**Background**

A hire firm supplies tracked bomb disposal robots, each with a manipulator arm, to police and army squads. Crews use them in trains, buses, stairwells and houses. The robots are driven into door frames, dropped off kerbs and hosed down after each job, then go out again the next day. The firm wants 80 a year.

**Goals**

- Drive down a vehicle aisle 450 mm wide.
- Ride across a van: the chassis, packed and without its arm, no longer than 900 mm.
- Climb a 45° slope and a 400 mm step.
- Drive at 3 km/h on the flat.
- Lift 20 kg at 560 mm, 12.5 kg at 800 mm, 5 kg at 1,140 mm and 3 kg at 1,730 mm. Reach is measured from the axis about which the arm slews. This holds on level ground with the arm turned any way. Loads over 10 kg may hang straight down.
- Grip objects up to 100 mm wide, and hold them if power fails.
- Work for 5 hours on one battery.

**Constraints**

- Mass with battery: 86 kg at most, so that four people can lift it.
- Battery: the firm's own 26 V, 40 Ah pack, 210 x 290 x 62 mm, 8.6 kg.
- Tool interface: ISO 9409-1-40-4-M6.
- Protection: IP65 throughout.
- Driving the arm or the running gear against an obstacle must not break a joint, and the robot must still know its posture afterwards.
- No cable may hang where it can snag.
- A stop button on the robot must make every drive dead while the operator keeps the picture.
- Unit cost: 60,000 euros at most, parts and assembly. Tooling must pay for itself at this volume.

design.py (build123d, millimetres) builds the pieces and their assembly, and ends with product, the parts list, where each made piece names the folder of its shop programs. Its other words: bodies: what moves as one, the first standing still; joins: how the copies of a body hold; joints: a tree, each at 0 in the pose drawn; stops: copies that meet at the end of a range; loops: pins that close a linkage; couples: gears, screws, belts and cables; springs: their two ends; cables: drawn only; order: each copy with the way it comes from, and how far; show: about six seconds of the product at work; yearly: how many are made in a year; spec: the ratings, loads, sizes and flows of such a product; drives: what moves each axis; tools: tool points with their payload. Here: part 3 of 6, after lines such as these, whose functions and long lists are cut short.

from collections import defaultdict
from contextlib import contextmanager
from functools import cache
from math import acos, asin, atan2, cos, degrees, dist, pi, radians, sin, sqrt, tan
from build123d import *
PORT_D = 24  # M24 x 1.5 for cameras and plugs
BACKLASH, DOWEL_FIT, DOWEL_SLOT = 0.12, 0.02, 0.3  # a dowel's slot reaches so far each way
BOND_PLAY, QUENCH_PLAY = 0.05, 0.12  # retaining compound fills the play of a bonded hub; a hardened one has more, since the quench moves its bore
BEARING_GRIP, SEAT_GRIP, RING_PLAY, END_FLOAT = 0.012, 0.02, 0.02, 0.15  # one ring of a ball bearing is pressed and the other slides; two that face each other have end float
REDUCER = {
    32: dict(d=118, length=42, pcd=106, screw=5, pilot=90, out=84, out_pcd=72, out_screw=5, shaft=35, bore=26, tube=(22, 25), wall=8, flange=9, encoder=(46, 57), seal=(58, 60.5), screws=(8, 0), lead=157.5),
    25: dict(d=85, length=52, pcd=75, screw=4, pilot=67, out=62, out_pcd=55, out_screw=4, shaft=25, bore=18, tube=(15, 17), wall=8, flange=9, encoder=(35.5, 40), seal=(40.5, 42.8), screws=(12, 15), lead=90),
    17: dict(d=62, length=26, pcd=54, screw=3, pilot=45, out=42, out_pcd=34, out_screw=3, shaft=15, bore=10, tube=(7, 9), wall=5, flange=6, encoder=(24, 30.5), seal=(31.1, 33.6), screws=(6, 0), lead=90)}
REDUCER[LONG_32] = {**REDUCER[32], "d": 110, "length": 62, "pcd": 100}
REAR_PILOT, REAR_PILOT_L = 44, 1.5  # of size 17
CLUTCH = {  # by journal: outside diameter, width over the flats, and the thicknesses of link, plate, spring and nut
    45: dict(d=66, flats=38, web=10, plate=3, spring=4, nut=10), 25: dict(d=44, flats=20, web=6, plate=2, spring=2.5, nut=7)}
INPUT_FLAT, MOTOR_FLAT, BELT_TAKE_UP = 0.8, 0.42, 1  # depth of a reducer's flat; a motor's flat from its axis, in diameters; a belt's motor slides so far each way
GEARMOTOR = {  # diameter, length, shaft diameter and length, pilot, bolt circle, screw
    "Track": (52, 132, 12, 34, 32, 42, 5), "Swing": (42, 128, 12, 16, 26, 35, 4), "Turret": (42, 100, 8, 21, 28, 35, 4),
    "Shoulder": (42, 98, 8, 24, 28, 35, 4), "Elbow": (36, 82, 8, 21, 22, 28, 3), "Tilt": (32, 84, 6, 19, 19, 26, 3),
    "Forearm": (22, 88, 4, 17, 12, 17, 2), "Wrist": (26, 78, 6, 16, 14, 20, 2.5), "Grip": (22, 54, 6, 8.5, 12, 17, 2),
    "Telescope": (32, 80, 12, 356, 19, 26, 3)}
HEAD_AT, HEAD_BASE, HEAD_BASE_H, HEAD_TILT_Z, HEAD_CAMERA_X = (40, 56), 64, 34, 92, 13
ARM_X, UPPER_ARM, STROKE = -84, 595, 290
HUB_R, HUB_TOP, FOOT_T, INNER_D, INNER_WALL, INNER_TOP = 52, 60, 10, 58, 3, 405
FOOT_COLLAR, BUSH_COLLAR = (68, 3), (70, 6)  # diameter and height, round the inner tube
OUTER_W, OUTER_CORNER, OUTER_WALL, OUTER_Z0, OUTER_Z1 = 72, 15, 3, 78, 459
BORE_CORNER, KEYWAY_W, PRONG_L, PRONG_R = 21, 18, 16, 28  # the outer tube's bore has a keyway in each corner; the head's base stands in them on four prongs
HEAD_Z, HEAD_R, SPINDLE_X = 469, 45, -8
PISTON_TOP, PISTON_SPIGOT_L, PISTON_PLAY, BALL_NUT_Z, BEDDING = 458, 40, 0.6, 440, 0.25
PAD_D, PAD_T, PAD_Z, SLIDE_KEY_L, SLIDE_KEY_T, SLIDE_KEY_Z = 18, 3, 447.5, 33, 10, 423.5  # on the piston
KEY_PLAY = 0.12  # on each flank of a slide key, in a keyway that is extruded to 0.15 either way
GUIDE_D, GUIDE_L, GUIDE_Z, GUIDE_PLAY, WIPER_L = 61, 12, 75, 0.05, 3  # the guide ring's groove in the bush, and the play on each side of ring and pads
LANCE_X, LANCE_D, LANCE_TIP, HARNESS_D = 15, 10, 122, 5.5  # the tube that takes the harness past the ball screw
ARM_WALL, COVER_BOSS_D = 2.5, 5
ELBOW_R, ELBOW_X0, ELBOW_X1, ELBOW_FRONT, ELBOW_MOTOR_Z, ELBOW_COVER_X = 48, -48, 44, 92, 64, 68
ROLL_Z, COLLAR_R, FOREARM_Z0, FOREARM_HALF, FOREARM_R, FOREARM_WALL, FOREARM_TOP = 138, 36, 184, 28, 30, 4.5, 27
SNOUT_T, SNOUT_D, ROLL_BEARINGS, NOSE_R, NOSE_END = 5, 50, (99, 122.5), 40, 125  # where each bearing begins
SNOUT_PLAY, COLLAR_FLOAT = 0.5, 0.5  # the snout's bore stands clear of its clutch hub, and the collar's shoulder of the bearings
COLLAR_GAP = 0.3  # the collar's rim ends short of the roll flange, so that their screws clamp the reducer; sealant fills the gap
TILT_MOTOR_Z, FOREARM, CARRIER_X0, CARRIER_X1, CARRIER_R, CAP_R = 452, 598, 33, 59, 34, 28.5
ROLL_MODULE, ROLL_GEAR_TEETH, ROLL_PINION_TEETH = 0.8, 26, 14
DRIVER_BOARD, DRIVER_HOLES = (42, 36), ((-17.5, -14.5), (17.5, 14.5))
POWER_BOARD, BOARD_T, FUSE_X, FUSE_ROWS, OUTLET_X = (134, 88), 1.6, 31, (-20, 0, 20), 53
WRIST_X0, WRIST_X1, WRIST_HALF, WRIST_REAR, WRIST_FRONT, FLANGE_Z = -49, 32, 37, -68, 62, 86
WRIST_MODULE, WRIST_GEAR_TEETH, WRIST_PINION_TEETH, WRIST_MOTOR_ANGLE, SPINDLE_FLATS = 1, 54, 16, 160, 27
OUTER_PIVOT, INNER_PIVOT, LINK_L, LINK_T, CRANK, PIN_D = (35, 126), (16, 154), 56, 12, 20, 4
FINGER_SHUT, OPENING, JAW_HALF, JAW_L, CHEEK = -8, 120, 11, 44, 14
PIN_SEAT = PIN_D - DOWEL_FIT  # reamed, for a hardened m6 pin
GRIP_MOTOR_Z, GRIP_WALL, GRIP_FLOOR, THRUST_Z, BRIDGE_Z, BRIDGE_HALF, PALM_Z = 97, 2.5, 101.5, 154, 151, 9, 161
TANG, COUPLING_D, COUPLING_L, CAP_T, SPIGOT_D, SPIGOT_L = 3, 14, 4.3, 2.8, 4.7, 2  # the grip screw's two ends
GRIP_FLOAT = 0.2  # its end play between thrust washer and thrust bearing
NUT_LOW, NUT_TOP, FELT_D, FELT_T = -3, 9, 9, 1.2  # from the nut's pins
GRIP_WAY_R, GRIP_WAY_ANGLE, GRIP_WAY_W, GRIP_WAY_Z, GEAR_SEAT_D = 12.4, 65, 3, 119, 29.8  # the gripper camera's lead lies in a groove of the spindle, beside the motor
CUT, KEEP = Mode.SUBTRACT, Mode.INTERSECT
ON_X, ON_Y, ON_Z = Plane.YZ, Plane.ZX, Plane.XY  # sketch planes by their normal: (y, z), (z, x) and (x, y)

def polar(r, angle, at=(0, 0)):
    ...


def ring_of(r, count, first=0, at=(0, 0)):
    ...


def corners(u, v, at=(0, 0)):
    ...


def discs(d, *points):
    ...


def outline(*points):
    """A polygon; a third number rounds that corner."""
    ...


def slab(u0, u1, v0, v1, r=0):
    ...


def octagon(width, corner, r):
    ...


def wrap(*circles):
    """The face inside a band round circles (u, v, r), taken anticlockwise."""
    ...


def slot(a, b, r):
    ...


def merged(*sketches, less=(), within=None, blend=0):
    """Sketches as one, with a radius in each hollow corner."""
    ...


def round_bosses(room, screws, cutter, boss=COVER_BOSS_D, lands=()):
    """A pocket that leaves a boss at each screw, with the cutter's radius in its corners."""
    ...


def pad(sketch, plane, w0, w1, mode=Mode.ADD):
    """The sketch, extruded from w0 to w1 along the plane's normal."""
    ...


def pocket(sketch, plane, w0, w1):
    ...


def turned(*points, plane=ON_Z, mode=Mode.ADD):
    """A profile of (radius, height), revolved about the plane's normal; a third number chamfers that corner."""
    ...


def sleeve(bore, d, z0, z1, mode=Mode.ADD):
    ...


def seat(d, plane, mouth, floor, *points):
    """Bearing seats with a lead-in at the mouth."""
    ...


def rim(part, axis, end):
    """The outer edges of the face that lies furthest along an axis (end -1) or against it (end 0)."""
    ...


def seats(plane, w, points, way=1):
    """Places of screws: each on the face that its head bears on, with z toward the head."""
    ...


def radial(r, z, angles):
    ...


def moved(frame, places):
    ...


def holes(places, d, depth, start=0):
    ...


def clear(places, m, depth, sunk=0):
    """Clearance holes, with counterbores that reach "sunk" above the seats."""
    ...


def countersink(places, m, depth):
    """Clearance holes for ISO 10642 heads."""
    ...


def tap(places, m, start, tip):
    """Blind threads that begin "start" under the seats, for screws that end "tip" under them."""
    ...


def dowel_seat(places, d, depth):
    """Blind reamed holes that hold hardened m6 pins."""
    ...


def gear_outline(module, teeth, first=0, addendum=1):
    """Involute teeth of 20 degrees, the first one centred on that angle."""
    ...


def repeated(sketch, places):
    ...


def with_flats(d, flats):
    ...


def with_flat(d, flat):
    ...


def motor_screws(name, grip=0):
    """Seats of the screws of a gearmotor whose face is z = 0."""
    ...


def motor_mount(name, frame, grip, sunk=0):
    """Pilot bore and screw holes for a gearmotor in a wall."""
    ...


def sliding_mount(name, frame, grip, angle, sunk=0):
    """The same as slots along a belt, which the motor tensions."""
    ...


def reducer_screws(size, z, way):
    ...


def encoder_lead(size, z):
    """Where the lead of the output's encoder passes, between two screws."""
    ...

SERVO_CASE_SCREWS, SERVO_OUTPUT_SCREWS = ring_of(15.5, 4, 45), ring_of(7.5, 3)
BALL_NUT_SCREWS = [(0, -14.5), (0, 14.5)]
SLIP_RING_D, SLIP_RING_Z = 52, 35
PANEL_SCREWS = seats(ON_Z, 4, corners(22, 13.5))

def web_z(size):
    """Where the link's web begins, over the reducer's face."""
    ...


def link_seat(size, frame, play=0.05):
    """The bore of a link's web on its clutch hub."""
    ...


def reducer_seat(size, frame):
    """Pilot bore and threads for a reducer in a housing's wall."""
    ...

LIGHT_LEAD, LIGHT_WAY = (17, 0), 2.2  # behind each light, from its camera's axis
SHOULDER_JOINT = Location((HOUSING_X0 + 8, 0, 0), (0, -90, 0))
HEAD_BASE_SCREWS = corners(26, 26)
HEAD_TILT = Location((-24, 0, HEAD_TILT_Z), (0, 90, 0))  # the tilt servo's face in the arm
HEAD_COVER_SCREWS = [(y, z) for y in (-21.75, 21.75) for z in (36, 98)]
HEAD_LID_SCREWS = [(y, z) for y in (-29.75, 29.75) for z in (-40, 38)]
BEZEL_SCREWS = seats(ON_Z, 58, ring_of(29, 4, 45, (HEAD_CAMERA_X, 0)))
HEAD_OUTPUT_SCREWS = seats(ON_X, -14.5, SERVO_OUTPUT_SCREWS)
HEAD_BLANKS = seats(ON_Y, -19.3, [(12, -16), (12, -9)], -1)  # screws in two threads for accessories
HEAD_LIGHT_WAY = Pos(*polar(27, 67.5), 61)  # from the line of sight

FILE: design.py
ZOOM_SCREWS = seats(ON_Y, -32, [(-25, HEAD_CAMERA_X), (20, HEAD_CAMERA_X)], -1)


def make_head_base():
    half = HEAD_BASE / 2
    with BuildPart() as base:
        pad(slab(-half, half, -half, half, 4), ON_Z, 8, HEAD_BASE_H)
        chamfer(rim(base.part, Axis.Z, -1), 1.5)
        pad(slab(2 - half, half - 2, 2 - half, half - 2, 3), ON_Z, 0, 8)
        pocket(discs(54), ON_Z, 0, HEAD_BASE_H - 4)
        pocket(discs(23), ON_Z, 0, HEAD_BASE_H)
        countersink(seats(ON_Z, HEAD_BASE_H, SERVO_CASE_SCREWS), 3, 4)
        clear(seats(ON_Z, 29, HEAD_BASE_SCREWS), 3, 29, 5)
    return base.part


def head_arm_outline(inset=0):
    return slab(inset - 24, 24 - inset, inset, HEAD_TILT_Z + 36 - inset, 10 - inset / 2)


def make_head_arm():
    with BuildPart() as arm:
        pad(head_arm_outline(), ON_X, -53, -20)
        pad(merged(discs(44), slab(-21, 0, -22, 22)), ON_Z, 0, 24)
        pocket(head_arm_outline(4.5), ON_X, -53, -24)
        holes([HEAD_TILT * Pos(0, 0, 4)], 23, 4)
        countersink(moved(HEAD_TILT, seats(ON_Z, 4, SERVO_CASE_SCREWS)), 3, 4)
        clear(seats(ON_Z, 4, SERVO_OUTPUT_SCREWS), 3, 4, 20)
        holes(seats(ON_Z, 0, [(0, 0)], -1), 7, 18)
        holes(seats(ON_X, -24, [(0, 14)], -1), 6, 24)
        tap(seats(ON_X, -56, HEAD_COVER_SCREWS, -1), 2.5, 3, 8)
        holes(HEAD_BLANKS, 5.2, 3, -3)
        tap(HEAD_BLANKS, 2.5, 0, 8)
    return arm.part


def cover(sketch, x0, x1, screws, way, m=2.5):
    """A flat cover between x0 and x1, chamfered on the side that its screws come from."""
    with BuildPart() as plate:
        pad(sketch, ON_X, x0, x1)
        chamfer(rim(plate.part, Axis.X, -1 if way > 0 else 0), 0.8)
        clear(seats(ON_X, x1 if way > 0 else x0, screws, way), m, x1 - x0)
    return plate.part


def make_head_arm_cover():
    return cover(head_arm_outline(), -56, -53, HEAD_COVER_SCREWS, -1)


def make_head_camera_case():
    """z along the line of sight, y up."""
    with BuildPart() as case:
        pad(slab(-32, 32, -55, 52, 6), ON_X, -19, 42)
        pocket(slab(-27.5, 27.5, -50.5, 47.5, 6.5), ON_X, -14.5, 42)
        for k in range(-4, 5):
            pocket(slot((-42, 11.5 + 5 * k), (34, 11.5 + 5 * k), 1.3), ON_Y, 30.5, 32)
        holes(seats(ON_Z, 52, [(HEAD_CAMERA_X, 0)]), 44, 4.5)
        holes(seats(ON_X, -14.5, [(0, 0)]), 8, 4.5)
        holes(BEZEL_SCREWS, 2.5, 5, 6)
        holes([Pos(HEAD_CAMERA_X, 0) * HEAD_LIGHT_WAY], LIGHT_WAY, 9, 9)
        clear(HEAD_OUTPUT_SCREWS, 3, 4.5)
        countersink(ZOOM_SCREWS, 3, 4.5)
        tap(seats(ON_X, 45, HEAD_LID_SCREWS), 2.5, 3, 8)
    return case.part


def make_head_camera_lid():
    return cover(slab(-32, 32, -55, 52, 6), 42, 45, HEAD_LID_SCREWS, 1)


def make_head_bezel():
    with BuildPart() as bezel:
        turned((22, 52), (34, 52, 0.5), (34, 61), (24, 61), (24, 58.5), (22, 58.5))
        clear(moved(Pos(-HEAD_CAMERA_X, 0), BEZEL_SCREWS), 2.5, 6, 3)
        holes([HEAD_LIGHT_WAY], LIGHT_WAY, 9)
    return bezel.part


# ---------------------------------------------------------------- upper arm
HUB_JOINT = Pos(-ARM_X, 0) * SHOULDER_JOINT
HUB_COVER_SCREWS = [*[polar(HUB_R - 3, a) for a in (200, 270, 340)], (-49, 44), (49, 44), (0, 55)]
FOOT_SCREWS = seats(ON_Z, HUB_TOP + 3.7, corners(26, 37))
INNER_Z0 = HUB_TOP + FOOT_T
TUBE_FOOT_SCREWS = radial(INNER_D / 2 - 0.35, INNER_Z0 + 9, range(45, 360, 90)) + radial(INNER_D / 2 - 0.35, INNER_Z0 + 22, range(0, 360, 90))
PISTON_SCREWS = radial(INNER_D / 2 - 0.35, INNER_TOP - 15, (50, 115, 245, 310))
OUTER_DIAGONAL = (OUTER_W - OUTER_CORNER) / sqrt(2)
BUSH_SCREWS, BASE_SCREWS = [radial(OUTER_DIAGONAL, z, range(45, 360, 90)) for z in (OUTER_Z0 + 23, OUTER_Z1 - PRONG_L / 2)]
DUCT_SCREWS = seats(ON_Y, -OUTER_W / 2 - 3, [(z, x) for z in (150, 285, 420) for x in (-13, 13)], -1)
BUSH_TOP, BORE_HALF, KEYWAY_R = INNER_TOP - STROKE, OUTER_W / 2 - OUTER_WALL, OUTER_DIAGONAL - OUTER_WALL
PADS = radial(BORE_HALF - GUIDE_PLAY - PAD_T, PAD_Z, range(0, 360, 90))
SLIDE_KEYS = radial(KEYWAY_R - 0.3 - SLIDE_KEY_T, SLIDE_KEY_Z, range(45, 360, 90))
HEAD_BOARDS = [Location((23, 21 * side, 535), (0, -90, 90 - 90 * side)) for side in (1, -1)]  # of telescope and elbow, beside the telescope's motor
ELBOW_HEAD_SCREWS = seats(ON_Z, OUTER_Z1, [(x, y) for x in (-22, 22) for y in (-40.5, 40.5)], -1)
TELESCOPE_MOTOR = Location((SPINDLE_X, 0, HEAD_Z), (180, 0, 0))
ELBOW_JOINT = Location((ELBOW_X0 + 8, 0, 0), (0, -90, 0))  # in the elbow's frame
HEAD_JOINT = Pos(-ARM_X, 0, UPPER_ARM) * ELBOW_JOINT
ELBOW_HEAD_COVER_SCREWS = [*[polar(HEAD_R - 2.5, a, (0, UPPER_ARM)) for a in (20, 90, 160)], *[(y, z) for y in (-42.5, 42.5) for z in (492, 550)]]


def arch(r, z_round, z_square, corner=0):
    """Round about z_round and square at z_square."""
    return merged(discs(2 * r, (0, z_round)), outline((-r, z_round), (r, z_round), (r, z_square, corner), (-r, z_square, corner)))


def make_shoulder_hub():
    with BuildPart() as hub:
        pad(arch(HUB_R, 0, HUB_TOP, 3), ON_X, -35, 37)
        pad(discs(132), ON_X, 37, 47.5)
        pocket(discs(122), ON_X, 45, 47.5)
        pocket(arch(HUB_R - 6, 0, HUB_TOP - 10, 8.5), ON_X, -35, 35)
        link_seat(32, HUB_JOINT)
        holes(FOOT_SCREWS, 6, 12, 3.7)
        holes(seats(ON_Z, HUB_TOP, [(0, 0)]), 48, 10)
        tap(seats(ON_X, -38, HUB_COVER_SCREWS, -1), 3, 3, 10)
    return hub.part


def make_shoulder_hub_cover():
    with BuildPart() as plate:
        pad(arch(HUB_R - 7, 0, HUB_TOP - 9, 6), ON_X, -43, -38)
        chamfer(rim(plate.part, Axis.X, 0), 1.5)
        pad(arch(HUB_R, 0, HUB_TOP, 3), ON_X, -38, -35)
        pocket(arch(HUB_R - 10, 0, HUB_TOP - 12, 8.5), ON_X, -40.5, -35)
        clear(seats(ON_X, -38, HUB_COVER_SCREWS, -1), 3, 3)
    return plate.part


SPIGOT_R = INNER_D / 2 - INNER_WALL - 0.1


def make_tube_foot():
    with BuildPart() as foot:
        pad(slab(-35, 35, -45, 45, 8), ON_Z, HUB_TOP, INNER_Z0 - FOOT_COLLAR[1])
        pad(discs(FOOT_COLLAR[0]), ON_Z, INNER_Z0 - FOOT_COLLAR[1], INNER_Z0)
        pad(discs(2 * SPIGOT_R), ON_Z, INNER_Z0, INNER_Z0 + 28)
        pad(discs(47.95), ON_Z, HUB_TOP - 3, HUB_TOP)
        seat(40, ON_Z, INNER_Z0 + 28, HUB_TOP - 3)
        clear(FOOT_SCREWS, 6, 3.7, 6.3)
        holes(TUBE_FOOT_SCREWS, 4, 8, 2)
    return foot.part


def make_inner_tube():
    with BuildPart() as tube:
        sleeve(INNER_D - 2 * INNER_WALL, INNER_D, INNER_Z0, INNER_TOP)
        countersink(TUBE_FOOT_SCREWS + PISTON_SCREWS, 4, 5)
    return tube.part


def in_corners(sketch):
    """Four copies of a sketch that lies along x, one toward each corner of the outer tube."""
    return repeated(sketch, PolarLocations(0, 4, 45))


def bore_core(play=0):
    return octagon(2 * (BORE_HALF - play), BORE_CORNER - play * (2 - sqrt(2)), 2 * bool(play))


def keyway(r0, play=0, corner=0):
    return slab(r0, KEYWAY_R - play, play - KEYWAY_W / 2, KEYWAY_W / 2 - play, corner)


def make_outer_tube():
    with BuildPart() as tube:
        pad(merged(octagon(OUTER_W, OUTER_CORNER, 0), less=[bore_core(), in_corners(keyway(20))]), ON_Z, OUTER_Z0, OUTER_Z1)
        countersink(BUSH_SCREWS + BASE_SCREWS, 4, 4)
        holes(DUCT_SCREWS, 3, 6, 3)
    return tube.part


def make_duct_strip():
    with BuildPart() as strip:
        pad(slab(128, 445, -19, 19, 3), ON_Y, -OUTER_W / 2 - 3, -OUTER_W / 2)
        clear(DUCT_SCREWS, 3, 3)
    return strip.part

def make_telescope_bush():
    """Carries the wiper, and the guide ring in a closed groove; its top meets the piston at full stroke."""
    collar_top = INNER_Z0 + BUSH_COLLAR[1]
    with BuildPart() as bush:
        turned((0, INNER_Z0), (BUSH_COLLAR[0] / 2, INNER_Z0, 1), (BUSH_COLLAR[0] / 2, collar_top), (0, collar_top))
        pad(octagon(OUTER_W - 1, OUTER_CORNER, 6), ON_Z, collar_top, OUTER_Z0)
        pad(merged(bore_core(BEDDING), in_corners(slab(20, KEYWAY_R - BEDDING, -5.5, 5.5, 1)), blend=4.2), ON_Z, OUTER_Z0, BUSH_TOP)
        pocket(discs(INNER_D + 1), ON_Z, INNER_Z0, BUSH_TOP)
        pocket(discs(GUIDE_D), ON_Z, GUIDE_Z, GUIDE_Z + GUIDE_L + 0.2)
        pocket(discs(INNER_D + 5), ON_Z, INNER_Z0, INNER_Z0 + WIPER_L)
        holes(BUSH_SCREWS, 4, 12, 2)
    return bush.part


def make_guide_sleeve():
    """Slit, so that it springs into its groove, and so that heat and cold change only the slit."""
    with BuildPart() as guide:
        sleeve(INNER_D + 2 * GUIDE_PLAY, GUIDE_D, 0, GUIDE_L)
        pocket(slab(0, GUIDE_D, -1.5, 1.5), ON_Z, 0, GUIDE_L)
    return guide.part


def make_slide_pad():
    """It is faced to the measured outer tube."""
    with BuildPart() as button:
        turned((0, 0), (PAD_D / 2 + 0.04, 0, 0.3), (PAD_D / 2 + 0.04, PAD_T, 0.4), (0, PAD_T))
    return button.part


def slide_key_outline(grow=0):
    a, b = SLIDE_KEY_L / 2 + grow, KEYWAY_W / 2 - KEY_PLAY + grow
    return slab(-a, a, -b, b, 3.2 + grow)


def make_slide_key():
    """Its flanks carry the torque about the arm."""
    with BuildPart() as key:
        pad(slide_key_outline(), ON_Z, 0, SLIDE_KEY_T)
        chamfer(rim(key.part, Axis.Z, -1), 0.5)
    return key.part


def make_cable_lance():
    """Moves with the ball screw, and ends level with its tip, so that the harness's coil always lies beyond the screw."""
    with BuildPart() as lance:
        sleeve(LANCE_D - 2, LANCE_D, LANCE_TIP, HEAD_Z)
    return lance.part


def make_telescope_piston():
    """Four pads at its far end carry the bending, and four keys the torque. The ball nut lies sunk between them."""
    low = INNER_TOP - PISTON_SPIGOT_L
    with BuildPart() as piston:
        pad(bore_core(PISTON_PLAY), ON_Z, INNER_TOP, PISTON_TOP)
        turned((0, INNER_TOP), (SPIGOT_R, INNER_TOP), (SPIGOT_R, low, 0.5), (0, low))
        pocket(discs(41), ON_Z, low, INNER_TOP + 12)  # room for the harness's coil
        pocket(in_corners(slab(PRONG_R - 0.5, OUTER_W, -KEYWAY_W / 2 - 0.3, KEYWAY_W / 2 + 0.3, 3.2)), ON_Z, OUTER_Z1 - PRONG_L - 1, PISTON_TOP)
        pocket(slab(-21, 21, -19, 19, 6.5), ON_Z, BALL_NUT_Z, PISTON_TOP)
        holes(seats(ON_Z, BALL_NUT_Z, [(SPINDLE_X, 0)]), 22, BALL_NUT_Z - INNER_TOP)
        holes(seats(ON_Z, BALL_NUT_Z, [(LANCE_X, 0)]), LANCE_D + 0.5, BALL_NUT_Z - INNER_TOP)
        holes(PADS, PAD_D, PAD_T, -PAD_T)
        for place in SLIDE_KEYS:
            pocket(slide_key_outline(-0.02), Plane(place), 0, SLIDE_KEY_T)
        tap(moved(Pos(SPINDLE_X, 0), seats(ON_Z, BALL_NUT_Z + 6, BALL_NUT_SCREWS)), 3, 6, 16)
        holes(PISTON_SCREWS, 4, 7, 2)
    return piston.part


def make_elbow_head_base():
    with BuildPart() as base:
        pad(slab(-35, 35, -HEAD_R - 1, HEAD_R + 1, 5), ON_Z, OUTER_Z1, HEAD_Z)
        pad(in_corners(keyway(PRONG_R, BEDDING, 2.5)), ON_Z, OUTER_Z1 - PRONG_L, OUTER_Z1)
        motor_mount("Telescope", TELESCOPE_MOTOR, HEAD_Z - OUTER_Z1)
        holes(seats(ON_Z, HEAD_Z, [(LANCE_X, 0)]), LANCE_D + 0.1, HEAD_Z - OUTER_Z1)
        clear(ELBOW_HEAD_SCREWS, 4, HEAD_Z - OUTER_Z1)
        holes(BASE_SCREWS, 4, 12, 2)
    return base.part


def make_elbow_head():
    with BuildPart() as head:
        pad(arch(HEAD_R, UPPER_ARM, HEAD_Z), ON_X, -32, 33)
        pad(merged(discs(2 * HEAD_R, (0, UPPER_ARM)), less=[discs(86, (0, UPPER_ARM))]), ON_X, 33, 35.5)
        pocket(round_bosses(arch(HEAD_R - ARM_WALL, UPPER_ARM, HEAD_Z + 12), ELBOW_HEAD_COVER_SCREWS, 8.5, COVER_BOSS_D + 0.5), ON_X, -32, 23)
        link_seat(25, HEAD_JOINT)
        holes(seats(ON_Z, HEAD_Z, [(SPINDLE_X, 0)], -1), 33, 12)
        holes(seats(ON_Z, HEAD_Z, [(LANCE_X, 0)], -1), 8, 12)
        for board in HEAD_BOARDS:
            tap(moved(board, seats(ON_Z, BOARD_T, DRIVER_HOLES)), 3, BOARD_T, 6)
        tap(ELBOW_HEAD_SCREWS, 4, 10, 16)
        tap(seats(ON_X, -35, ELBOW_HEAD_COVER_SCREWS, -1), 2.5, 3, 8)
    return head.part


def make_elbow_head_cover():
    return cover(arch(HEAD_R, UPPER_ARM, HEAD_Z), -35, -32, ELBOW_HEAD_COVER_SCREWS, -1)


# ---------------------------------------------------------------- elbow and forearm
ELBOW_GEARMOTOR = Location((ELBOW_X1, 0, ELBOW_MOTOR_Z), (0, 90, 0))
ELBOW_PLATE_SCREWS = [*[polar(ELBOW_R - 2.4, a) for a in (190, 243, 297, 350)], *[(y, z) for y in (-45.5, 45.5) for z in (40, 84)]]
ELBOW_COVER_SCREWS = [polar(26.5, 225), polar(26.5, 315), (-22, 82), (22, 82)]
ELBOW_DOWELS, ELBOW_WAY = seats(ON_X, ELBOW_X1, [(-27, 88), (27, 88)]), (0, 38)
NOSE_SCREWS = seats(ON_Z, ELBOW_FRONT + 8, corners(35, 35))
SNOUT_SCREWS = seats(ON_Z, ELBOW_FRONT + 8.5, corners(39, 24) + corners(24, 39))  # they keep nose and snout together while the forearm is off
ROLL_JOINT = Location((0, 0, ROLL_Z), (180, 0, 0))
ROLL_MOTOR_Y, ROLL_GEAR_Z = ROLL_MODULE * (ROLL_GEAR_TEETH + ROLL_PINION_TEETH) / 2, ROLL_Z + REDUCER[17]["length"] + 3
ROLL_MOTOR = Location((0, ROLL_MOTOR_Y, FOREARM_Z0), (180, 0, 0))
COLLAR_SCREWS = reducer_screws(17, 5, 1)
CHEEK_SCREWS = [place for way in (-1, 1) for place in seats(ON_X, way * FOREARM_HALF, [(-12, FOREARM_Z0 + 11), (10, FOREARM_Z0 + 11)], way)]
FOREARM_SCREW_ROWS = [FOREARM_Z0 + 26 + 43 * k for k in range(6)]
FOREARM_SCREW_POINTS = [(z, x) for z in FOREARM_SCREW_ROWS for x in (-25.75, 25.75)]
FOREARM_COVER_SCREWS = seats(ON_Y, FOREARM_R, FOREARM_SCREW_POINTS)
FOREARM_BOARDS = [Location((0, -21, 291 + 38 * k), (-90, 0, 0)) for k in range(4)]
CARRIER_SCREWS = seats(ON_X, CARRIER_X0 + 7, ring_of(24, 4, 45, (0, TILT_MOTOR_Z)))
CARRIER_DOWELS = seats(ON_X, CARRIER_X0, ring_of(24, 2, 0, (0, TILT_MOTOR_Z)))
STUB_POINTS = [(0, TILT_MOTOR_Z + 24), (-13, 421.5), (13, 421.5)]
STUB_SCREWS = seats(ON_X, -FOREARM_HALF - 25, STUB_POINTS, -1)
TILT_MOTOR = Location((CARRIER_X0, 0, TILT_MOTOR_Z), (0, 90, 0))
TILT_JOINT = Location((CARRIER_X0 - REDUCER[17]["length"], 0, 0), (0, -90, 0))  # in the wrist's frame
CARRIER_COVER_SCREWS = [(0, TILT_MOTOR_Z - 31.75), (0, FOREARM + 31.75), *[(y, TILT_MOTOR_Z + (FOREARM - TILT_MOTOR_Z) * k / 4) for y in (-31.75, 31.75) for k in range(5)]]
ELBOW_CAMERA, WRIST_CAMERA = Pos(0, ELBOW_R, 58), Pos(0, WRIST_HALF, 60)
ELBOW_CAMERA_REAR, WRIST_CAMERA_REAR, ELBOW_CAMERA_H, WRIST_CAMERA_H = -37, -55, 55, 51
LEAD_Z = TILT_MOTOR_Z - 24.5  # where the cables pass the tilt motor


def lens(height):
    return Pos(0, height - 25, 35)


def mount_screws(rear):
    return seats(ON_Y, 5, [(rear + z, x) for z in (15, 40) for x in (-28.5, 28.5)])


def case_foot_screws(rear):
    return seats(ON_Y, 0, [(30, -17), (30, 17), (rear + 3.5, 0)], -1)


def make_elbow_body():
    with BuildPart() as body:
        pad(arch(ELBOW_R, 0, ELBOW_FRONT), ON_X, ELBOW_X0, ELBOW_X1)
        pocket(arch(43.2, 0, ELBOW_FRONT - 8, 10.5), ON_X, ELBOW_X0 + 8, ELBOW_X1)
        land = slab(0, ELBOW_R, 40, ELBOW_FRONT)  # for the camera's screws
        pocket(round_bosses(arch(ELBOW_R - ARM_WALL, 0, ELBOW_FRONT - 8), ELBOW_PLATE_SCREWS, 10.5, lands=[land]), ON_X, ELBOW_X0 + 8, ELBOW_X1)
        reducer_seat(25, ELBOW_JOINT)
        holes(NOSE_SCREWS, 5, 12, 8)
        holes(seats(ON_Z, ELBOW_FRONT, [(0, 0)]), 60, 8)
        tap(seats(ON_X, ELBOW_X1 + 4, ELBOW_PLATE_SCREWS), 2.5, 4, 10)
        dowel_seat(ELBOW_DOWELS, 3, 6)
        holes(moved(ELBOW_CAMERA, mount_screws(ELBOW_CAMERA_REAR)), 3, 5, 5)
        holes(moved(ELBOW_CAMERA, seats(ON_Y, 0, [(ELBOW_CAMERA_REAR + 20, 12)])), 8, 5)
    return body.part


def make_elbow_plate():
    x0, x1 = ELBOW_X1, ELBOW_X1 + 4
    with BuildPart() as plate:
        pad(arch(ELBOW_R, 0, ELBOW_FRONT), ON_X, x0, x1)
        pad(discs(44), ON_X, x0 - 4, x0)
        seat(37 + RING_PLAY, ON_X, x0 - 4, x0 + 3)  # bearing 61805
        pocket(merged(discs(33), discs(14, ELBOW_WAY)), ON_X, x0, x1)
        holes(ELBOW_DOWELS, 3 + DOWEL_FIT, 4, -4)
        sliding_mount("Elbow", ELBOW_GEARMOTOR, 4, 0)
        clear(seats(ON_X, x1, ELBOW_PLATE_SCREWS), 2.5, 4)
        holes(seats(ON_X, x1, ELBOW_COVER_SCREWS), 2.5, 4)
    return plate.part


def make_elbow_cover():
    x0 = ELBOW_X1 + 4
    with BuildPart() as lid:
        pad(wrap((0, 0, 31), (21, 81, 6), (-21, 81, 6)), ON_X, x0, ELBOW_COVER_X + 2)
        chamfer(rim(lid.part, Axis.X, -1), 1.5)
        pocket(wrap((0, 0, 23), (0, ELBOW_MOTOR_Z, 18.5)), ON_X, x0, ELBOW_COVER_X + 0.5)
        clear(seats(ON_X, x0 + 16, ELBOW_COVER_SCREWS), 2.5, 16, 6)
    return lid.part


def make_roll_snout():
    """The forearm turns on its two bearings, so that the clutch and the reducer in its end carry torque alone."""
    z0, z1, end, r, web = ELBOW_FRONT, ELBOW_FRONT + SNOUT_T, ROLL_Z - web_z(17), SNOUT_D / 2, CLUTCH[25]["web"]
    with BuildPart() as snout:
        turned((22.75, z0 - 2, 0.5), (29.95, z0 - 2, 0.5), (29.95, z0), (63, z0), (63, z1), (COLLAR_R + 0.47, z1), (COLLAR_R + 0.47, z1 + 1), (r + 2, z1 + 1), (r + 2, ROLL_BEARINGS[0]), (r, ROLL_BEARINGS[0]),
               (r, end, 0.3), (23.97, end), (23.97, end + 1), (22.4, end + 1), (22.4, end), (0, end), (0, end - web), (22.75, end - web))
        pad(slab(-46, 46, -46, 46), ON_Z, z0 - 2, ROLL_Z, KEEP)
        link_seat(17, ROLL_JOINT, SNOUT_PLAY)
        clear(NOSE_SCREWS, 5, 8)
        holes(SNOUT_SCREWS, 3, 9)
    return snout.part


def make_roll_spacer():
    with BuildPart() as spacer:
        sleeve(SNOUT_D + 0.1, SNOUT_D + 4, ROLL_BEARINGS[0] + 7, ROLL_BEARINGS[1])
    return spacer.part


def make_elbow_nose():
    """Clamps the snout's flange, and carries the seal that runs on the collar."""
    z0, bore = ELBOW_FRONT + SNOUT_T, COLLAR_R + 0.5
    with BuildPart() as nose:
        turned((bore, z0), (63, z0), (63, z0 + 2), (NOSE_R, NOSE_END - 4), (NOSE_R, NOSE_END), (COLLAR_R + 2, NOSE_END), (COLLAR_R + 2, NOSE_END - 3), (bore, NOSE_END - 3))
        pad(slab(-46, 46, -46, 46), ON_Z, z0, NOSE_END, KEEP)
        clear(NOSE_SCREWS, 5, 8, 20)
        clear(SNOUT_SCREWS, 3, 4, 20)
    return nose.part


def make_roll_collar():
    """In the frame of its reducer; it reaches back over the snout's bearings."""
    u, shoulder, end = REDUCER[17], ROLL_Z - ROLL_BEARINGS[1] - 7 - COLLAR_FLOAT, ROLL_Z - ROLL_BEARINGS[0] + 0.5
    mouth = COLLAR_GAP - u["length"]
    with BuildPart() as collar:
        turned((u["pilot"] / 2, 0), (u["d"] / 2 + 0.1, 0), (u["d"] / 2 + 0.1, mouth, 0.5), (COLLAR_R, mouth, 0.5), (COLLAR_R, end, 0.5),
               (32.52, end, 0.5), (32.52, shoulder), (31.2, shoulder), (31.2, u["wall"]), (u["pilot"] / 2, u["wall"]))  # bearings 61810
        countersink(COLLAR_SCREWS, 3, u["wall"])
        holes([encoder_lead(17, u["wall"])], 3.4, u["wall"])
    return collar.part


def make_roll_flange():
    z0, inner = ROLL_Z + REDUCER[17]["length"], FOREARM_HALF - FOREARM_WALL - 0.05
    with BuildPart() as flange:
        pad(discs(2 * COLLAR_R), ON_Z, z0, FOREARM_Z0)
        for side in (-1, 1):
            pad(slab(side * 15, side * inner, -20, 18, 2), ON_Z, FOREARM_Z0, FOREARM_Z0 + 20)
        pocket(wrap((0, 0, 13), (0, ROLL_MOTOR_Y, 11.5)), ON_Z, z0, z0 + 12)
        pocket(discs(16), ON_Z, z0, FOREARM_Z0)
        pocket(discs(REAR_PILOT), ON_Z, z0, z0 + REAR_PILOT_L + 0.2)
        motor_mount("Forearm", ROLL_MOTOR, 8)
        tap(moved(ROLL_JOINT, COLLAR_SCREWS), 3, 31, 40)
        holes(CHEEK_SCREWS, 4, 10, 4)
        holes([ROLL_JOINT * encoder_lead(17, ROLL_Z - z0)], 3.4, FOREARM_Z0 - z0)
    return flange.part


SMALL_GEAR_W, PINION_HUB_L = 7, 6
GEAR_BORES = {  # flats carry the torque, and all are bonded
    "Roll gear": with_flat(REDUCER[17]["shaft"] + BOND_PLAY, (REDUCER[17]["shaft"] + BOND_PLAY) / 2 - INPUT_FLAT), "Roll pinion": with_flat(4 + BOND_PLAY, 4 * MOTOR_FLAT + BOND_PLAY / 2),
    "Wrist gear": Rot(0, 0, 90) * with_flats(GEAR_SEAT_D + QUENCH_PLAY, SPINDLE_FLATS + QUENCH_PLAY), "Wrist pinion": with_flat(6 + QUENCH_PLAY, 6 * MOTOR_FLAT + QUENCH_PLAY / 2)}


def spur_gear(name, module, teeth, hub=0, hub_l=0):
    with BuildPart() as gear:
        pad(gear_outline(module, teeth), ON_Z, 0, SMALL_GEAR_W)
        if hub:
            turned((0, SMALL_GEAR_W), (hub / 2, SMALL_GEAR_W), (hub / 2, SMALL_GEAR_W + hub_l, 0.3), (0, SMALL_GEAR_W + hub_l))
        pocket(GEAR_BORES[name], ON_Z, 0, SMALL_GEAR_W + hub_l)
    return gear.part


def make_roll_gear():
    return spur_gear("Roll gear", ROLL_MODULE, ROLL_GEAR_TEETH)


def make_roll_pinion():
    return spur_gear("Roll pinion", ROLL_MODULE, ROLL_PINION_TEETH)


def make_forearm():
    inner, end = FOREARM_HALF - FOREARM_WALL, (0, TILT_MOTOR_Z)
    with BuildPart() as arm:
        pad(merged(slab(-FOREARM_R, FOREARM_TOP, FOREARM_Z0, TILT_MOTOR_Z), discs(2 * FOREARM_R, end), blend=6.5), ON_X, -FOREARM_HALF, FOREARM_HALF)
        pad(discs(2 * FOREARM_R, end), ON_X, FOREARM_HALF, CARRIER_X0)
        pocket(slab(FOREARM_Z0 - 20, TILT_MOTOR_Z - 20, -inner, inner, 6.5), ON_Y, -21, FOREARM_R)
        thin = FOREARM_HALF - ARM_WALL
        pocket(round_bosses(slab(FOREARM_SCREW_ROWS[0], STUB_POINTS[1][1] - 2, -thin, thin), FOREARM_SCREW_POINTS, 6.5), ON_Y, -21, FOREARM_R)
        ends = [FOREARM_Z0 - 20, *[board.position.Z + z for board in FOREARM_BOARDS for z in (-8, 8)], TILT_MOTOR_Z - 20]
        for z0, z1 in zip(ends[::2], ends[1::2]):  # a land under each board takes its heat
            pocket(slab(z0, z1, -13.5, 13.5, 6.5), ON_Y, -27.5, -21)
        pocket(discs(34, end), ON_X, -FOREARM_HALF, CARRIER_X0)
        bulkhead = slab(-FOREARM_R, FOREARM_R, FOREARM_Z0, TILT_MOTOR_Z - 17.5)
        pocket(round_bosses(discs(2 * (CAP_R - ARM_WALL), end), STUB_POINTS[:1], 6.5, lands=[bulkhead]), ON_X, -FOREARM_HALF, 20)  # round the tilt motor
        holes(seats(ON_X, CARRIER_X0, [(0, LEAD_Z)]), 8, CARRIER_X0 + FOREARM_HALF)
        countersink(CHEEK_SCREWS, 4, FOREARM_WALL)
        tap(FOREARM_COVER_SCREWS, 2.5, 3, 8)
        tap(CARRIER_SCREWS, 4, 7, 14)
        dowel_seat(CARRIER_DOWELS, 4, 6)
        tap(STUB_SCREWS[:1], 2.5, 25, 30)
        holes(STUB_SCREWS[1:], 2.5, FOREARM_WALL, 25)
        for board in FOREARM_BOARDS:
            tap(moved(board, seats(ON_Z, BOARD_T, DRIVER_HOLES)), 3, BOARD_T, 6)
    return arm.part


def make_forearm_cover():
    with BuildPart() as lid:
        pad(slab(FOREARM_Z0, TILT_MOTOR_Z - 17, -FOREARM_HALF, FOREARM_HALF, 1), ON_Y, FOREARM_TOP, FOREARM_R)
        chamfer(rim(lid.part, Axis.Y, -1), 0.6)
        pocket(slab(FOREARM_Z0 - 10, TILT_MOTOR_Z - 24, -21, 21, 6.5), ON_Y, FOREARM_TOP, FOREARM_TOP + 1)
        clear(FOREARM_COVER_SCREWS, 2.5, 3)
    return lid.part


def cap_outline(inset=0):
    return slot((0, TILT_MOTOR_Z - 10), (0, TILT_MOTOR_Z), CAP_R - inset)


def make_tilt_motor_cap():
    with BuildPart() as cap:
        pad(cap_outline(), ON_X, -58, -FOREARM_HALF)
        chamfer(rim(cap.part, Axis.X, 0), 1.2)
        pocket(round_bosses(cap_outline(ARM_WALL), STUB_POINTS, 5.5, 7.5), ON_X, -55.5, -FOREARM_HALF)
        clear(STUB_SCREWS, 2.5, 25, 5)
    return cap.part


def carrier_outline(inset=0):
    return slot((0, TILT_MOTOR_Z), (0, FOREARM), CARRIER_R - inset)


def make_wrist_carrier():
    with BuildPart() as carrier:
        pad(carrier_outline(), ON_X, CARRIER_X0, CARRIER_X1)
        pocket(round_bosses(carrier_outline(ARM_WALL), CARRIER_COVER_SCREWS, 8.5), ON_X, CARRIER_X0 + 7, CARRIER_X1)
        pocket(slab(-26, 26, TILT_MOTOR_Z + 32, FOREARM - 34, 8.5), ON_X, CARRIER_X0 + 3, CARRIER_X1)
        sliding_mount("Tilt", TILT_MOTOR, 3.8, 0, 3.2)
        clear(CARRIER_SCREWS, 4, 7)
        holes(CARRIER_DOWELS, 4 + DOWEL_FIT, 7, -7)
        pocket(discs(REAR_PILOT, (0, FOREARM)), ON_X, CARRIER_X0, CARRIER_X0 + REAR_PILOT_L + 0.2)
        holes(seats(ON_X, CARRIER_X0 + 7, [(0, LEAD_Z)]), 8, 7)
        holes([Pos(0, 0, FOREARM) * TILT_JOINT * encoder_lead(17, -REDUCER[17]["length"])], 3.4, 7)
        holes(seats(ON_X, CARRIER_X0 + 7, [(0, FOREARM)]), 18, 7)
        holes(moved(Pos(0, 0, FOREARM) * TILT_JOINT, reducer_screws(17, -REDUCER[17]["length"], 1)), 3, 7)
        tap(seats(ON_X, CARRIER_X1 + 3, CARRIER_COVER_SCREWS), 2.5, 3, 8)
    return carrier.part


def make_carrier_cover():
    with BuildPart() as lid:
        add(cover(carrier_outline(), CARRIER_X1, CARRIER_X1 + 3, CARRIER_COVER_SCREWS, 1))
        pocket(carrier_outline(6), ON_X, CARRIER_X1, CARRIER_X1 + 1)
    return lid.part


def camera_mount(rear, lead_x):
    with BuildPart() as mount:
        pad(merged(slab(rear, 35, -25, 25), slab(rear + 8, rear + 47, -32, 32, 3), blend=3.2), ON_Y, 0, 5)
        clear(mount_screws(rear), 3, 5)
        countersink(case_foot_screws(rear), 3, 5)
        holes(seats(ON_Y, 5, [(rear + 20, lead_x)]), 8, 5)
    return mount.part


def make_elbow_camera_mount():
    return camera_mount(ELBOW_CAMERA_REAR, 12)


def make_wrist_camera_mount():
    return camera_mount(WRIST_CAMERA_REAR, -12)


def camera_case(rear, height, rear_height):
    """Its room follows the roof in steps."""
    half, slope = 25 - ARM_WALL, (height - rear_height) / (8 - rear)
    steps = range(rear + 7, 8, 12) if slope else [rear + 7]
    ceiling = lambda z: round(rear_height + slope * (z - rear)) - 3
    with BuildPart() as case:
        pad(outline((-25, 5), (25, 5), (25, height, 9), (-25, height, 9)), ON_Z, rear, 35)
        if slope:
            pocket(outline((rear_height, rear), (height, 8), (60, 8), (60, rear)), ON_X, -25, 25)
        for z in steps:
            pocket(slab(z, 25, -half, half, 6.5), ON_Y, 5, min(ceiling(z), height - 8))
        pocket(slab(steps[-1], 25, -18, 18, 6.5), ON_Y, 5, ceiling(steps[-1]))  # between the roof's round edges
        holes([lens(height)], PORT_D, 10)
        holes([lens(height) * Pos(*LIGHT_LEAD)], LIGHT_WAY, 12)
        tap(case_foot_screws(rear), 3, 5, 10)
    return case.part


def make_elbow_camera_case():
    return camera_case(ELBOW_CAMERA_REAR, ELBOW_CAMERA_H, ELBOW_CAMERA_H)


def make_wrist_camera_case():
    with BuildPart() as case:
        add(camera_case(WRIST_CAMERA_REAR, WRIST_CAMERA_H, 26))
        tap(moved(lens(WRIST_CAMERA_H), PANEL_SCREWS), 2, 4, 8)
    return case.part


# ---------------------------------------------------------------- wrist and gripper
WRIST_MOTOR_AT = polar(WRIST_MODULE * (WRIST_GEAR_TEETH + WRIST_PINION_TEETH) / 2, WRIST_MOTOR_ANGLE)
WRIST_MOTOR = Location((*WRIST_MOTOR_AT, 33), (0, 0, 90))
WRIST_FRONT_SCREWS = seats(ON_Z, WRIST_FRONT + 6.7, [*[(x, y) for x in (-43, 26) for y in (-31.5, 31.5)], (-33, -31.5), (-20, -31.5)])
WRIST_COVER_SCREWS = [(0, WRIST_REAR + 2.25), *[(y, z) for y in (-34.75, 34.75) for z in (-36, 4, 44)]]
FLANGE_SCREWS, FLANGE_PIN = seats(ON_Z, FLANGE_Z + 10, ring_of(20, 4)), [polar(20, 45)]  # ISO 9409-1-40-4-M6
GRIPPER_SCREWS = FLANGE_SCREWS[1::2]  # the two that a key reaches beside the fingers
GRIP_MOTOR, BRIDGE_SCREWS = Pos(0, 0, GRIP_MOTOR_Z), seats(ON_Z, PALM_Z - 2.8, corners(5.5, 10.5))
SLIP_RING_WAY, GRIP_WAY = (-17, -8), polar(GRIP_WAY_R, GRIP_WAY_ANGLE)  # for the slip ring's lead, and the gripper camera's
FINGER_OPEN = degrees(asin(OPENING / 2 / LINK_L + sin(radians(FINGER_SHUT))))
FINGER_MID = (FINGER_SHUT + FINGER_OPEN) / 2
JAW_FACE = -INNER_PIVOT[0] - LINK_L * sin(radians(FINGER_SHUT))  # on the middle plane when the jaws are shut
JAW_PIVOT = (OUTER_PIVOT[0] - INNER_PIVOT[0], OUTER_PIVOT[1] - INNER_PIVOT[1])
NUT_PIN_X, JAW_PAD_SCREWS = OUTER_PIVOT[0] - CRANK, [(y, z) for y in (-6.5, 6.5) for z in (16, 26.5, 37)]
GRIP_CAMERA_SCREWS = seats(ON_Y, CHEEK + 6, [(117, -11), (117, 11)])
LEAD_GROOVE = Rot(0, 0, GRIP_WAY_ANGLE) * slab(0, GRIP_WAY_R + 1.35, -GRIP_WAY_W / 2, GRIP_WAY_W / 2)
SIDEWAYS = Plane.XZ  # the fingers are sketched as (x, z)


def wrist_outline(inset=0, front=WRIST_FRONT, corner=0):
    a, rear = WRIST_HALF - inset, WRIST_REAR + inset
    return outline((-a, rear, 24 - inset), (a, rear, 24 - inset), (a, front, corner), (-a, front, corner))


def gear_room(inset=0):
    return wrap((0, 0, 29.5 - inset), (*WRIST_MOTOR_AT, 13 - inset))


def make_wrist_body():
    with BuildPart() as body:
        pad(wrist_outline(), ON_X, WRIST_X0, WRIST_X1)
        pocket(wrist_outline(4.5, 33, 5.5), ON_X, WRIST_X0, -7)
        pocket(round_bosses(wrist_outline(ARM_WALL, 8), WRIST_COVER_SCREWS, 8.5), ON_X, WRIST_X0, -7)
        pocket(round_bosses(wrist_outline(ARM_WALL, 0), WRIST_COVER_SCREWS, 8.5, lands=[discs(69)]), ON_X, -7, 28)  # behind the reducer
        for d, x in ((67.2, 30), (63, 4), (46, -1)):
            pocket(discs(d), ON_X, x, WRIST_X1)
        link_seat(17, TILT_JOINT)
        pocket(gear_room(), ON_Z, 38, WRIST_FRONT)
        pocket(discs(SLIP_RING_D), ON_Z, SLIP_RING_Z, 38)
        motor_mount("Wrist", WRIST_MOTOR, 5)
        holes(seats(ON_Z, SLIP_RING_Z, [SLIP_RING_WAY]), 8, 3)
        tap(WRIST_FRONT_SCREWS, 3, 6.7, 12)
        tap(seats(ON_X, WRIST_X0 - 3, WRIST_COVER_SCREWS, -1), 2.5, 3, 8)
        mount = moved(WRIST_CAMERA, mount_screws(WRIST_CAMERA_REAR))
        tap(mount[1:], 3, 5, 10)
        holes(mount[:1], 3, 5, 5)
        holes(moved(WRIST_CAMERA, seats(ON_Y, 0, [(WRIST_CAMERA_REAR + 20, -12)])), 8, 5)
    return body.part


def make_wrist_cover():
    return cover(wrist_outline(), WRIST_X0 - 3, WRIST_X0, WRIST_COVER_SCREWS, -1)


def make_wrist_front():
    with BuildPart() as plate:
        pad(slab(WRIST_X0 - 3, WRIST_X1, -WRIST_HALF, WRIST_HALF, 2), ON_Z, WRIST_FRONT, WRIST_FRONT + 10)
        chamfer(rim(plate.part, Axis.Z, -1), 1)
        pad(wrap((0, 0, 24), (*WRIST_MOTOR_AT, 12)), ON_Z, 50, WRIST_FRONT)
        pad(gear_room(0.03), ON_Z, WRIST_FRONT - 2, WRIST_FRONT)  # centres and clocks it
        seat(19 - SEAT_GRIP, ON_Z, 50, 55, WRIST_MOTOR_AT)  # bearing 61800
        pocket(discs(15, WRIST_MOTOR_AT), ON_Z, 55, 56)
        pocket(discs(39), ON_Z, 57, 64)
        for mouth, floor in ((50, 57 + END_FLOAT), (72, 64)):
            seat(42 + RING_PLAY, ON_Z, mouth, floor)  # bearings 61806
        clear(WRIST_FRONT_SCREWS, 3, 6.7, 3.3)
        holes(seats(ON_Z, WRIST_FRONT + 10, [(-26.5, -31.5)]), 2.2, 4)
    return plate.part


def make_roll_spindle():
    with BuildPart() as spindle:
        turned((11.3, 42), (GEAR_SEAT_D / 2, 42, 0.5), (GEAR_SEAT_D / 2, 50), (15, 50.5), (15, 71), (16.5, 71), (16.5, 73), (25, 73, 0.5), (25, FLANGE_Z, 0.5), (12.5, FLANGE_Z), (12.5, FLANGE_Z - 4), (12, FLANGE_Z - 4), (12, 49.5), (11.3, 49.5))
        for side in (-1, 1):
            pocket(slab(side * SPINDLE_FLATS / 2, side * 16, -15, 15), ON_Z, 42, 50)
        pocket(LEAD_GROOVE, ON_Z, 42, FLANGE_Z)
        holes(FLANGE_SCREWS, 6, 13, 10)
        holes(seats(ON_Z, FLANGE_Z, FLANGE_PIN), 6 + DOWEL_FIT, 13)
    return spindle.part


def make_wrist_gear():
    return spur_gear("Wrist gear", WRIST_MODULE, WRIST_GEAR_TEETH, 33, 1)


def make_wrist_pinion():
    return spur_gear("Wrist pinion", WRIST_MODULE, WRIST_PINION_TEETH, 10 - RING_PLAY, PINION_HUB_L)  # its hub runs in a bearing, which takes the tooth load off the gearhead

def make_gripper_body():
    z0 = FLANGE_Z + 10
    with BuildPart() as body:
        pad(outline((-26, z0), (26, z0), (42, 114, 5), (42, 133, 5), (21, PALM_Z, 5), (-21, PALM_Z, 5), (-42, 133, 5), (-42, 114, 5)), SIDEWAYS, -CHEEK, CHEEK)
        pocket(merged(slab(-50, 50, -LINK_T / 2 - 0.2, LINK_T / 2 + 0.2), discs(COUPLING_D + 0.6)), ON_Z, GRIP_FLOOR, PALM_Z)
        pocket(slab(-BRIDGE_HALF, BRIDGE_HALF, -CHEEK, CHEEK), ON_Z, BRIDGE_Z, PALM_Z)
        pad(discs(52), ON_Z, FLANGE_Z, z0)
        pad(discs(24.96), ON_Z, FLANGE_Z - 3, FLANGE_Z)
        pocket(discs(22.4), ON_Z, FLANGE_Z - 3, GRIP_MOTOR_Z)
        pocket(discs(3.2, GRIP_WAY), ON_Z, FLANGE_Z - 3, GRIP_WAY_Z)
        pocket(slot((GRIP_WAY_Z - 4, GRIP_WAY[0]), (GRIP_WAY_Z + 3, GRIP_WAY[0]), 2.1), ON_Y, GRIP_WAY[1] - 1.7, CHEEK)  # the lead turns here into the camera's case
        pocket(discs(GEARMOTOR["Grip"][4]), ON_Z, GRIP_MOTOR_Z, GRIP_MOTOR_Z + 2.2)
        pocket(discs(10), ON_Z, GRIP_MOTOR_Z, GRIP_FLOOR)  # shaft seal
        clear(moved(GRIP_MOTOR, motor_screws("Grip", GRIP_WALL)), 2, GRIP_WALL)
        holes(moved(GRIP_MOTOR, motor_screws("Grip", GRIP_FLOOR - GRIP_MOTOR_Z)), 4.8, GRIP_FLOOR - GRIP_MOTOR_Z - GRIP_WALL)
        clear(GRIPPER_SCREWS, 6, 10)
        dowel_seat(seats(ON_Z, FLANGE_Z, FLANGE_PIN, -1), 6, 6)
        tap(BRIDGE_SCREWS, 2.5, BRIDGE_SCREWS[0].position.Z - BRIDGE_Z, 12)
        holes(seats(SIDEWAYS, CHEEK, [(s * x, z) for x, z in (OUTER_PIVOT, INNER_PIVOT) for s in (-1, 1)]), PIN_SEAT, 2 * CHEEK)
        holes(GRIP_CAMERA_SCREWS, 3, 8, 6)
    return body.part


GRIP_SCREW_Z = GRIP_FLOOR + 1 + GRIP_FLOAT
GRIP_THREAD = (GRIP_SCREW_Z + COUPLING_L + 1.5, THRUST_Z - CAP_T - 0.1)


def make_grip_screw():
    """M6, which locks itself. Its head closes round the motor's tang, and stands on a washer while the jaws open; its tip pushes the cap while they shut."""
    head, (low, top) = GRIP_SCREW_Z + COUPLING_L, GRIP_THREAD
    tip = THRUST_Z - CAP_T + SPIGOT_L
    with BuildPart() as screw:
        turned((0, GRIP_SCREW_Z), (COUPLING_D / 2, GRIP_SCREW_Z, 0.3), (COUPLING_D / 2, head, 0.3), (2.35, head), (2.35, low), (3, low), (3, top - 0.65), (SPIGOT_D / 2 - 0.015, top), (SPIGOT_D / 2 - 0.015, tip), (0, tip))
        pocket(slot((-2.7, 0), (2.7, 0), TANG / 2 + 0.03), ON_Z, GRIP_SCREW_Z, GRIP_SCREW_Z + TANG + 0.4)
    return screw.part


def make_thrust_cap():
    """It is bonded onto the screw's tip once the nut is on. It carries the thrust bearing, and its O-ring closes the bridge's cup."""
    z0, r = THRUST_Z - CAP_T, 6.95
    with BuildPart() as cap:
        turned((SPIGOT_D / 2, z0, 0.2), (r, z0, 0.2), (r, THRUST_Z), (2.98, THRUST_Z), (2.98, THRUST_Z + 4, 0.4), (0, THRUST_Z + 4), (0, z0 + SPIGOT_L), (SPIGOT_D / 2, z0 + SPIGOT_L))
        sleeve(12.3, 2 * r, z0 + 0.8, z0 + 2.1, CUT)
    return cap.part


def make_cap_cord():
    with BuildPart() as cord:
        Torus(6.575, 0.5)
    return cord.part


def make_thrust_bridge():
    """Its blind cup holds the thrust bearing in grease."""
    with BuildPart() as bridge:
        pad(slab(0.03 - BRIDGE_HALF, BRIDGE_HALF - 0.03, -CHEEK, CHEEK), ON_Z, BRIDGE_Z, PALM_Z)
        seat(14 + RING_PLAY, ON_Z, BRIDGE_Z, THRUST_Z + 5)  # bearing F6-14M
        clear(BRIDGE_SCREWS, 2.5, PALM_Z - BRIDGE_Z, 2.8)
    return bridge.part


def finger_link():
    with BuildPart() as link:
        pad(merged(slot((0, 0), (0, LINK_L), 5), less=[discs(PIN_D + 0.05, (0, 0), (0, LINK_L))]), SIDEWAYS, -LINK_T / 2, LINK_T / 2)
        pocket(slot((0, 12), (0, LINK_L - 12), 2.1), SIDEWAYS, -LINK_T, LINK_T)
    return link.part


def make_inner_link():
    return finger_link()


def make_crank_link():
    """Its forked crank lies on one side, beside the nut's ear."""
    way = Rot(0, 0, 180 + FINGER_MID)
    with BuildPart() as link:
        fork = merged(slot((0, 0), (0, LINK_L), 5), way * outline((0, -5), (16, -6.5), (27.5, -6.5), (27.5, 6.5), (16, 6.5), (0, 5)), blend=3.2)
        pad(merged(fork, less=[way * slot((19, 0), (30, 0), PIN_D / 2 + 0.05), discs(PIN_D + 0.05, (0, 0), (0, LINK_L))]), SIDEWAYS, -LINK_T / 2, LINK_T / 2)
        pocket(way * slab(10, 30, -7, 7), SIDEWAYS, 0, LINK_T)
        pocket(slot((0, 12), (0, LINK_L - 12), 2.1), SIDEWAYS, -LINK_T, LINK_T)
    return link.part


def make_grip_nut():
    """A felt ring in each end wipes the thread."""
    end = NUT_PIN_X + 4.5
    with BuildPart() as nut:
        pad(slab(-5.5, 5.5, -LINK_T / 2, LINK_T / 2), ON_Z, NUT_LOW, NUT_TOP)
        for side in (-1, 1):
            ear = outline((0, NUT_LOW), (7.5, NUT_LOW, 4), (10, -4.5), (end, -4.5), (end, 5), (10, 5, 4), (5.5, NUT_TOP), (0, NUT_TOP))
            pad(ear, Plane(Rot(0, 0, 90 - 90 * side) * SIDEWAYS.location), 0.2, LINK_T / 2)
        pocket(discs(6), ON_Z, NUT_LOW, NUT_TOP)
        for z in (NUT_LOW, NUT_TOP - FELT_T):
            pocket(discs(FELT_D), ON_Z, z, z + FELT_T)
        holes(seats(SIDEWAYS, LINK_T / 2, [(-NUT_PIN_X, 0), (NUT_PIN_X, 0)]), PIN_SEAT, LINK_T)
    return nut.part


def make_jaw():
    """Its origin is the inner link's pin."""
    x0, (x, z) = JAW_FACE + 3, JAW_PIVOT
    with BuildPart() as jaw:
        pad(outline((x0, -6), (x - 6, z - 6, 3), (x + 6, z - 6, 5), (x + 6, z + 12, 8), (10, 6, 8), (10, JAW_L, 3), (x0, JAW_L)), SIDEWAYS, -JAW_HALF, JAW_HALF)
        pocket(slab(-20, 40, -LINK_T / 2 - 0.2, LINK_T / 2 + 0.2), ON_Z, z - 10, 7)
        holes(seats(SIDEWAYS, JAW_HALF, [(0, 0), JAW_PIVOT]), PIN_SEAT, 2 * JAW_HALF)
        tap(seats(ON_X, 13, JAW_PAD_SCREWS), 3, 3, 8)
        holes(seats(ON_Z, JAW_L, [(x0 + 4, -7), (x0 + 4, 7)]), 2.2, 4)  # for the pins of a finger extension
    return jaw.part


def make_jaw_pad():
    with BuildPart() as plate:
        pad(slab(-JAW_HALF, JAW_HALF, 11, JAW_L - 2, 2), ON_X, 0, 3)
        countersink(seats(ON_X, 3, JAW_PAD_SCREWS), 3, 3)
    return plate.part


def make_jaw_lining():
    """Rubber, so that 300 N of grip hold 20 kg."""
    with BuildPart() as lining:
        pad(slab(-JAW_HALF, JAW_HALF, 11, JAW_L - 2, 2), ON_X, 0, 3)
        pocket(merged(discs(9, (0, 18)), discs(3.4, (-6, 31), (6, 31))), ON_X, 0, 3)  # a tool's pins find these
    return lining.part


GRIP_LENS, GRIP_FACE, GRIP_FACE_T = Pos(0, CHEEK + 17, 146), slab(-18, 18, -17, 17, 2), 2
GRIP_FACE_SCREWS = seats(ON_Z, 0, corners(14, 13))


def make_grip_camera_case():
    with BuildPart() as case:
        pad(GRIP_FACE, Plane(GRIP_LENS), -34, -GRIP_FACE_T)
        tap(moved(GRIP_LENS, GRIP_FACE_SCREWS), 2, GRIP_FACE_T, 8)
        holes([GRIP_LENS], PORT_D, 12.5)
        holes([GRIP_LENS], 22.5, 24)
        holes([GRIP_LENS], 14, 31)
        holes(seats(ON_Y, CHEEK, [(GRIP_WAY_Z, GRIP_WAY[0] - 2.2)], -1), 7.5, 16)
        clear(GRIP_CAMERA_SCREWS, 3, 6, 28)
    return case.part


def make_grip_camera_face():
    with BuildPart() as face:
        pad(merged(GRIP_FACE, less=[discs(PORT_D + 0.3)]), ON_Z, -GRIP_FACE_T, 0)
        clear(GRIP_FACE_SCREWS, 2, GRIP_FACE_T)
    return face.part


# ---------------------------------------------------------------- the copies, in the order in which they go together
AT, BODIES, JOINS, JOINTS, COUPLES, DRIVES = defaultdict(list), defaultdict(list), [], [], [], []
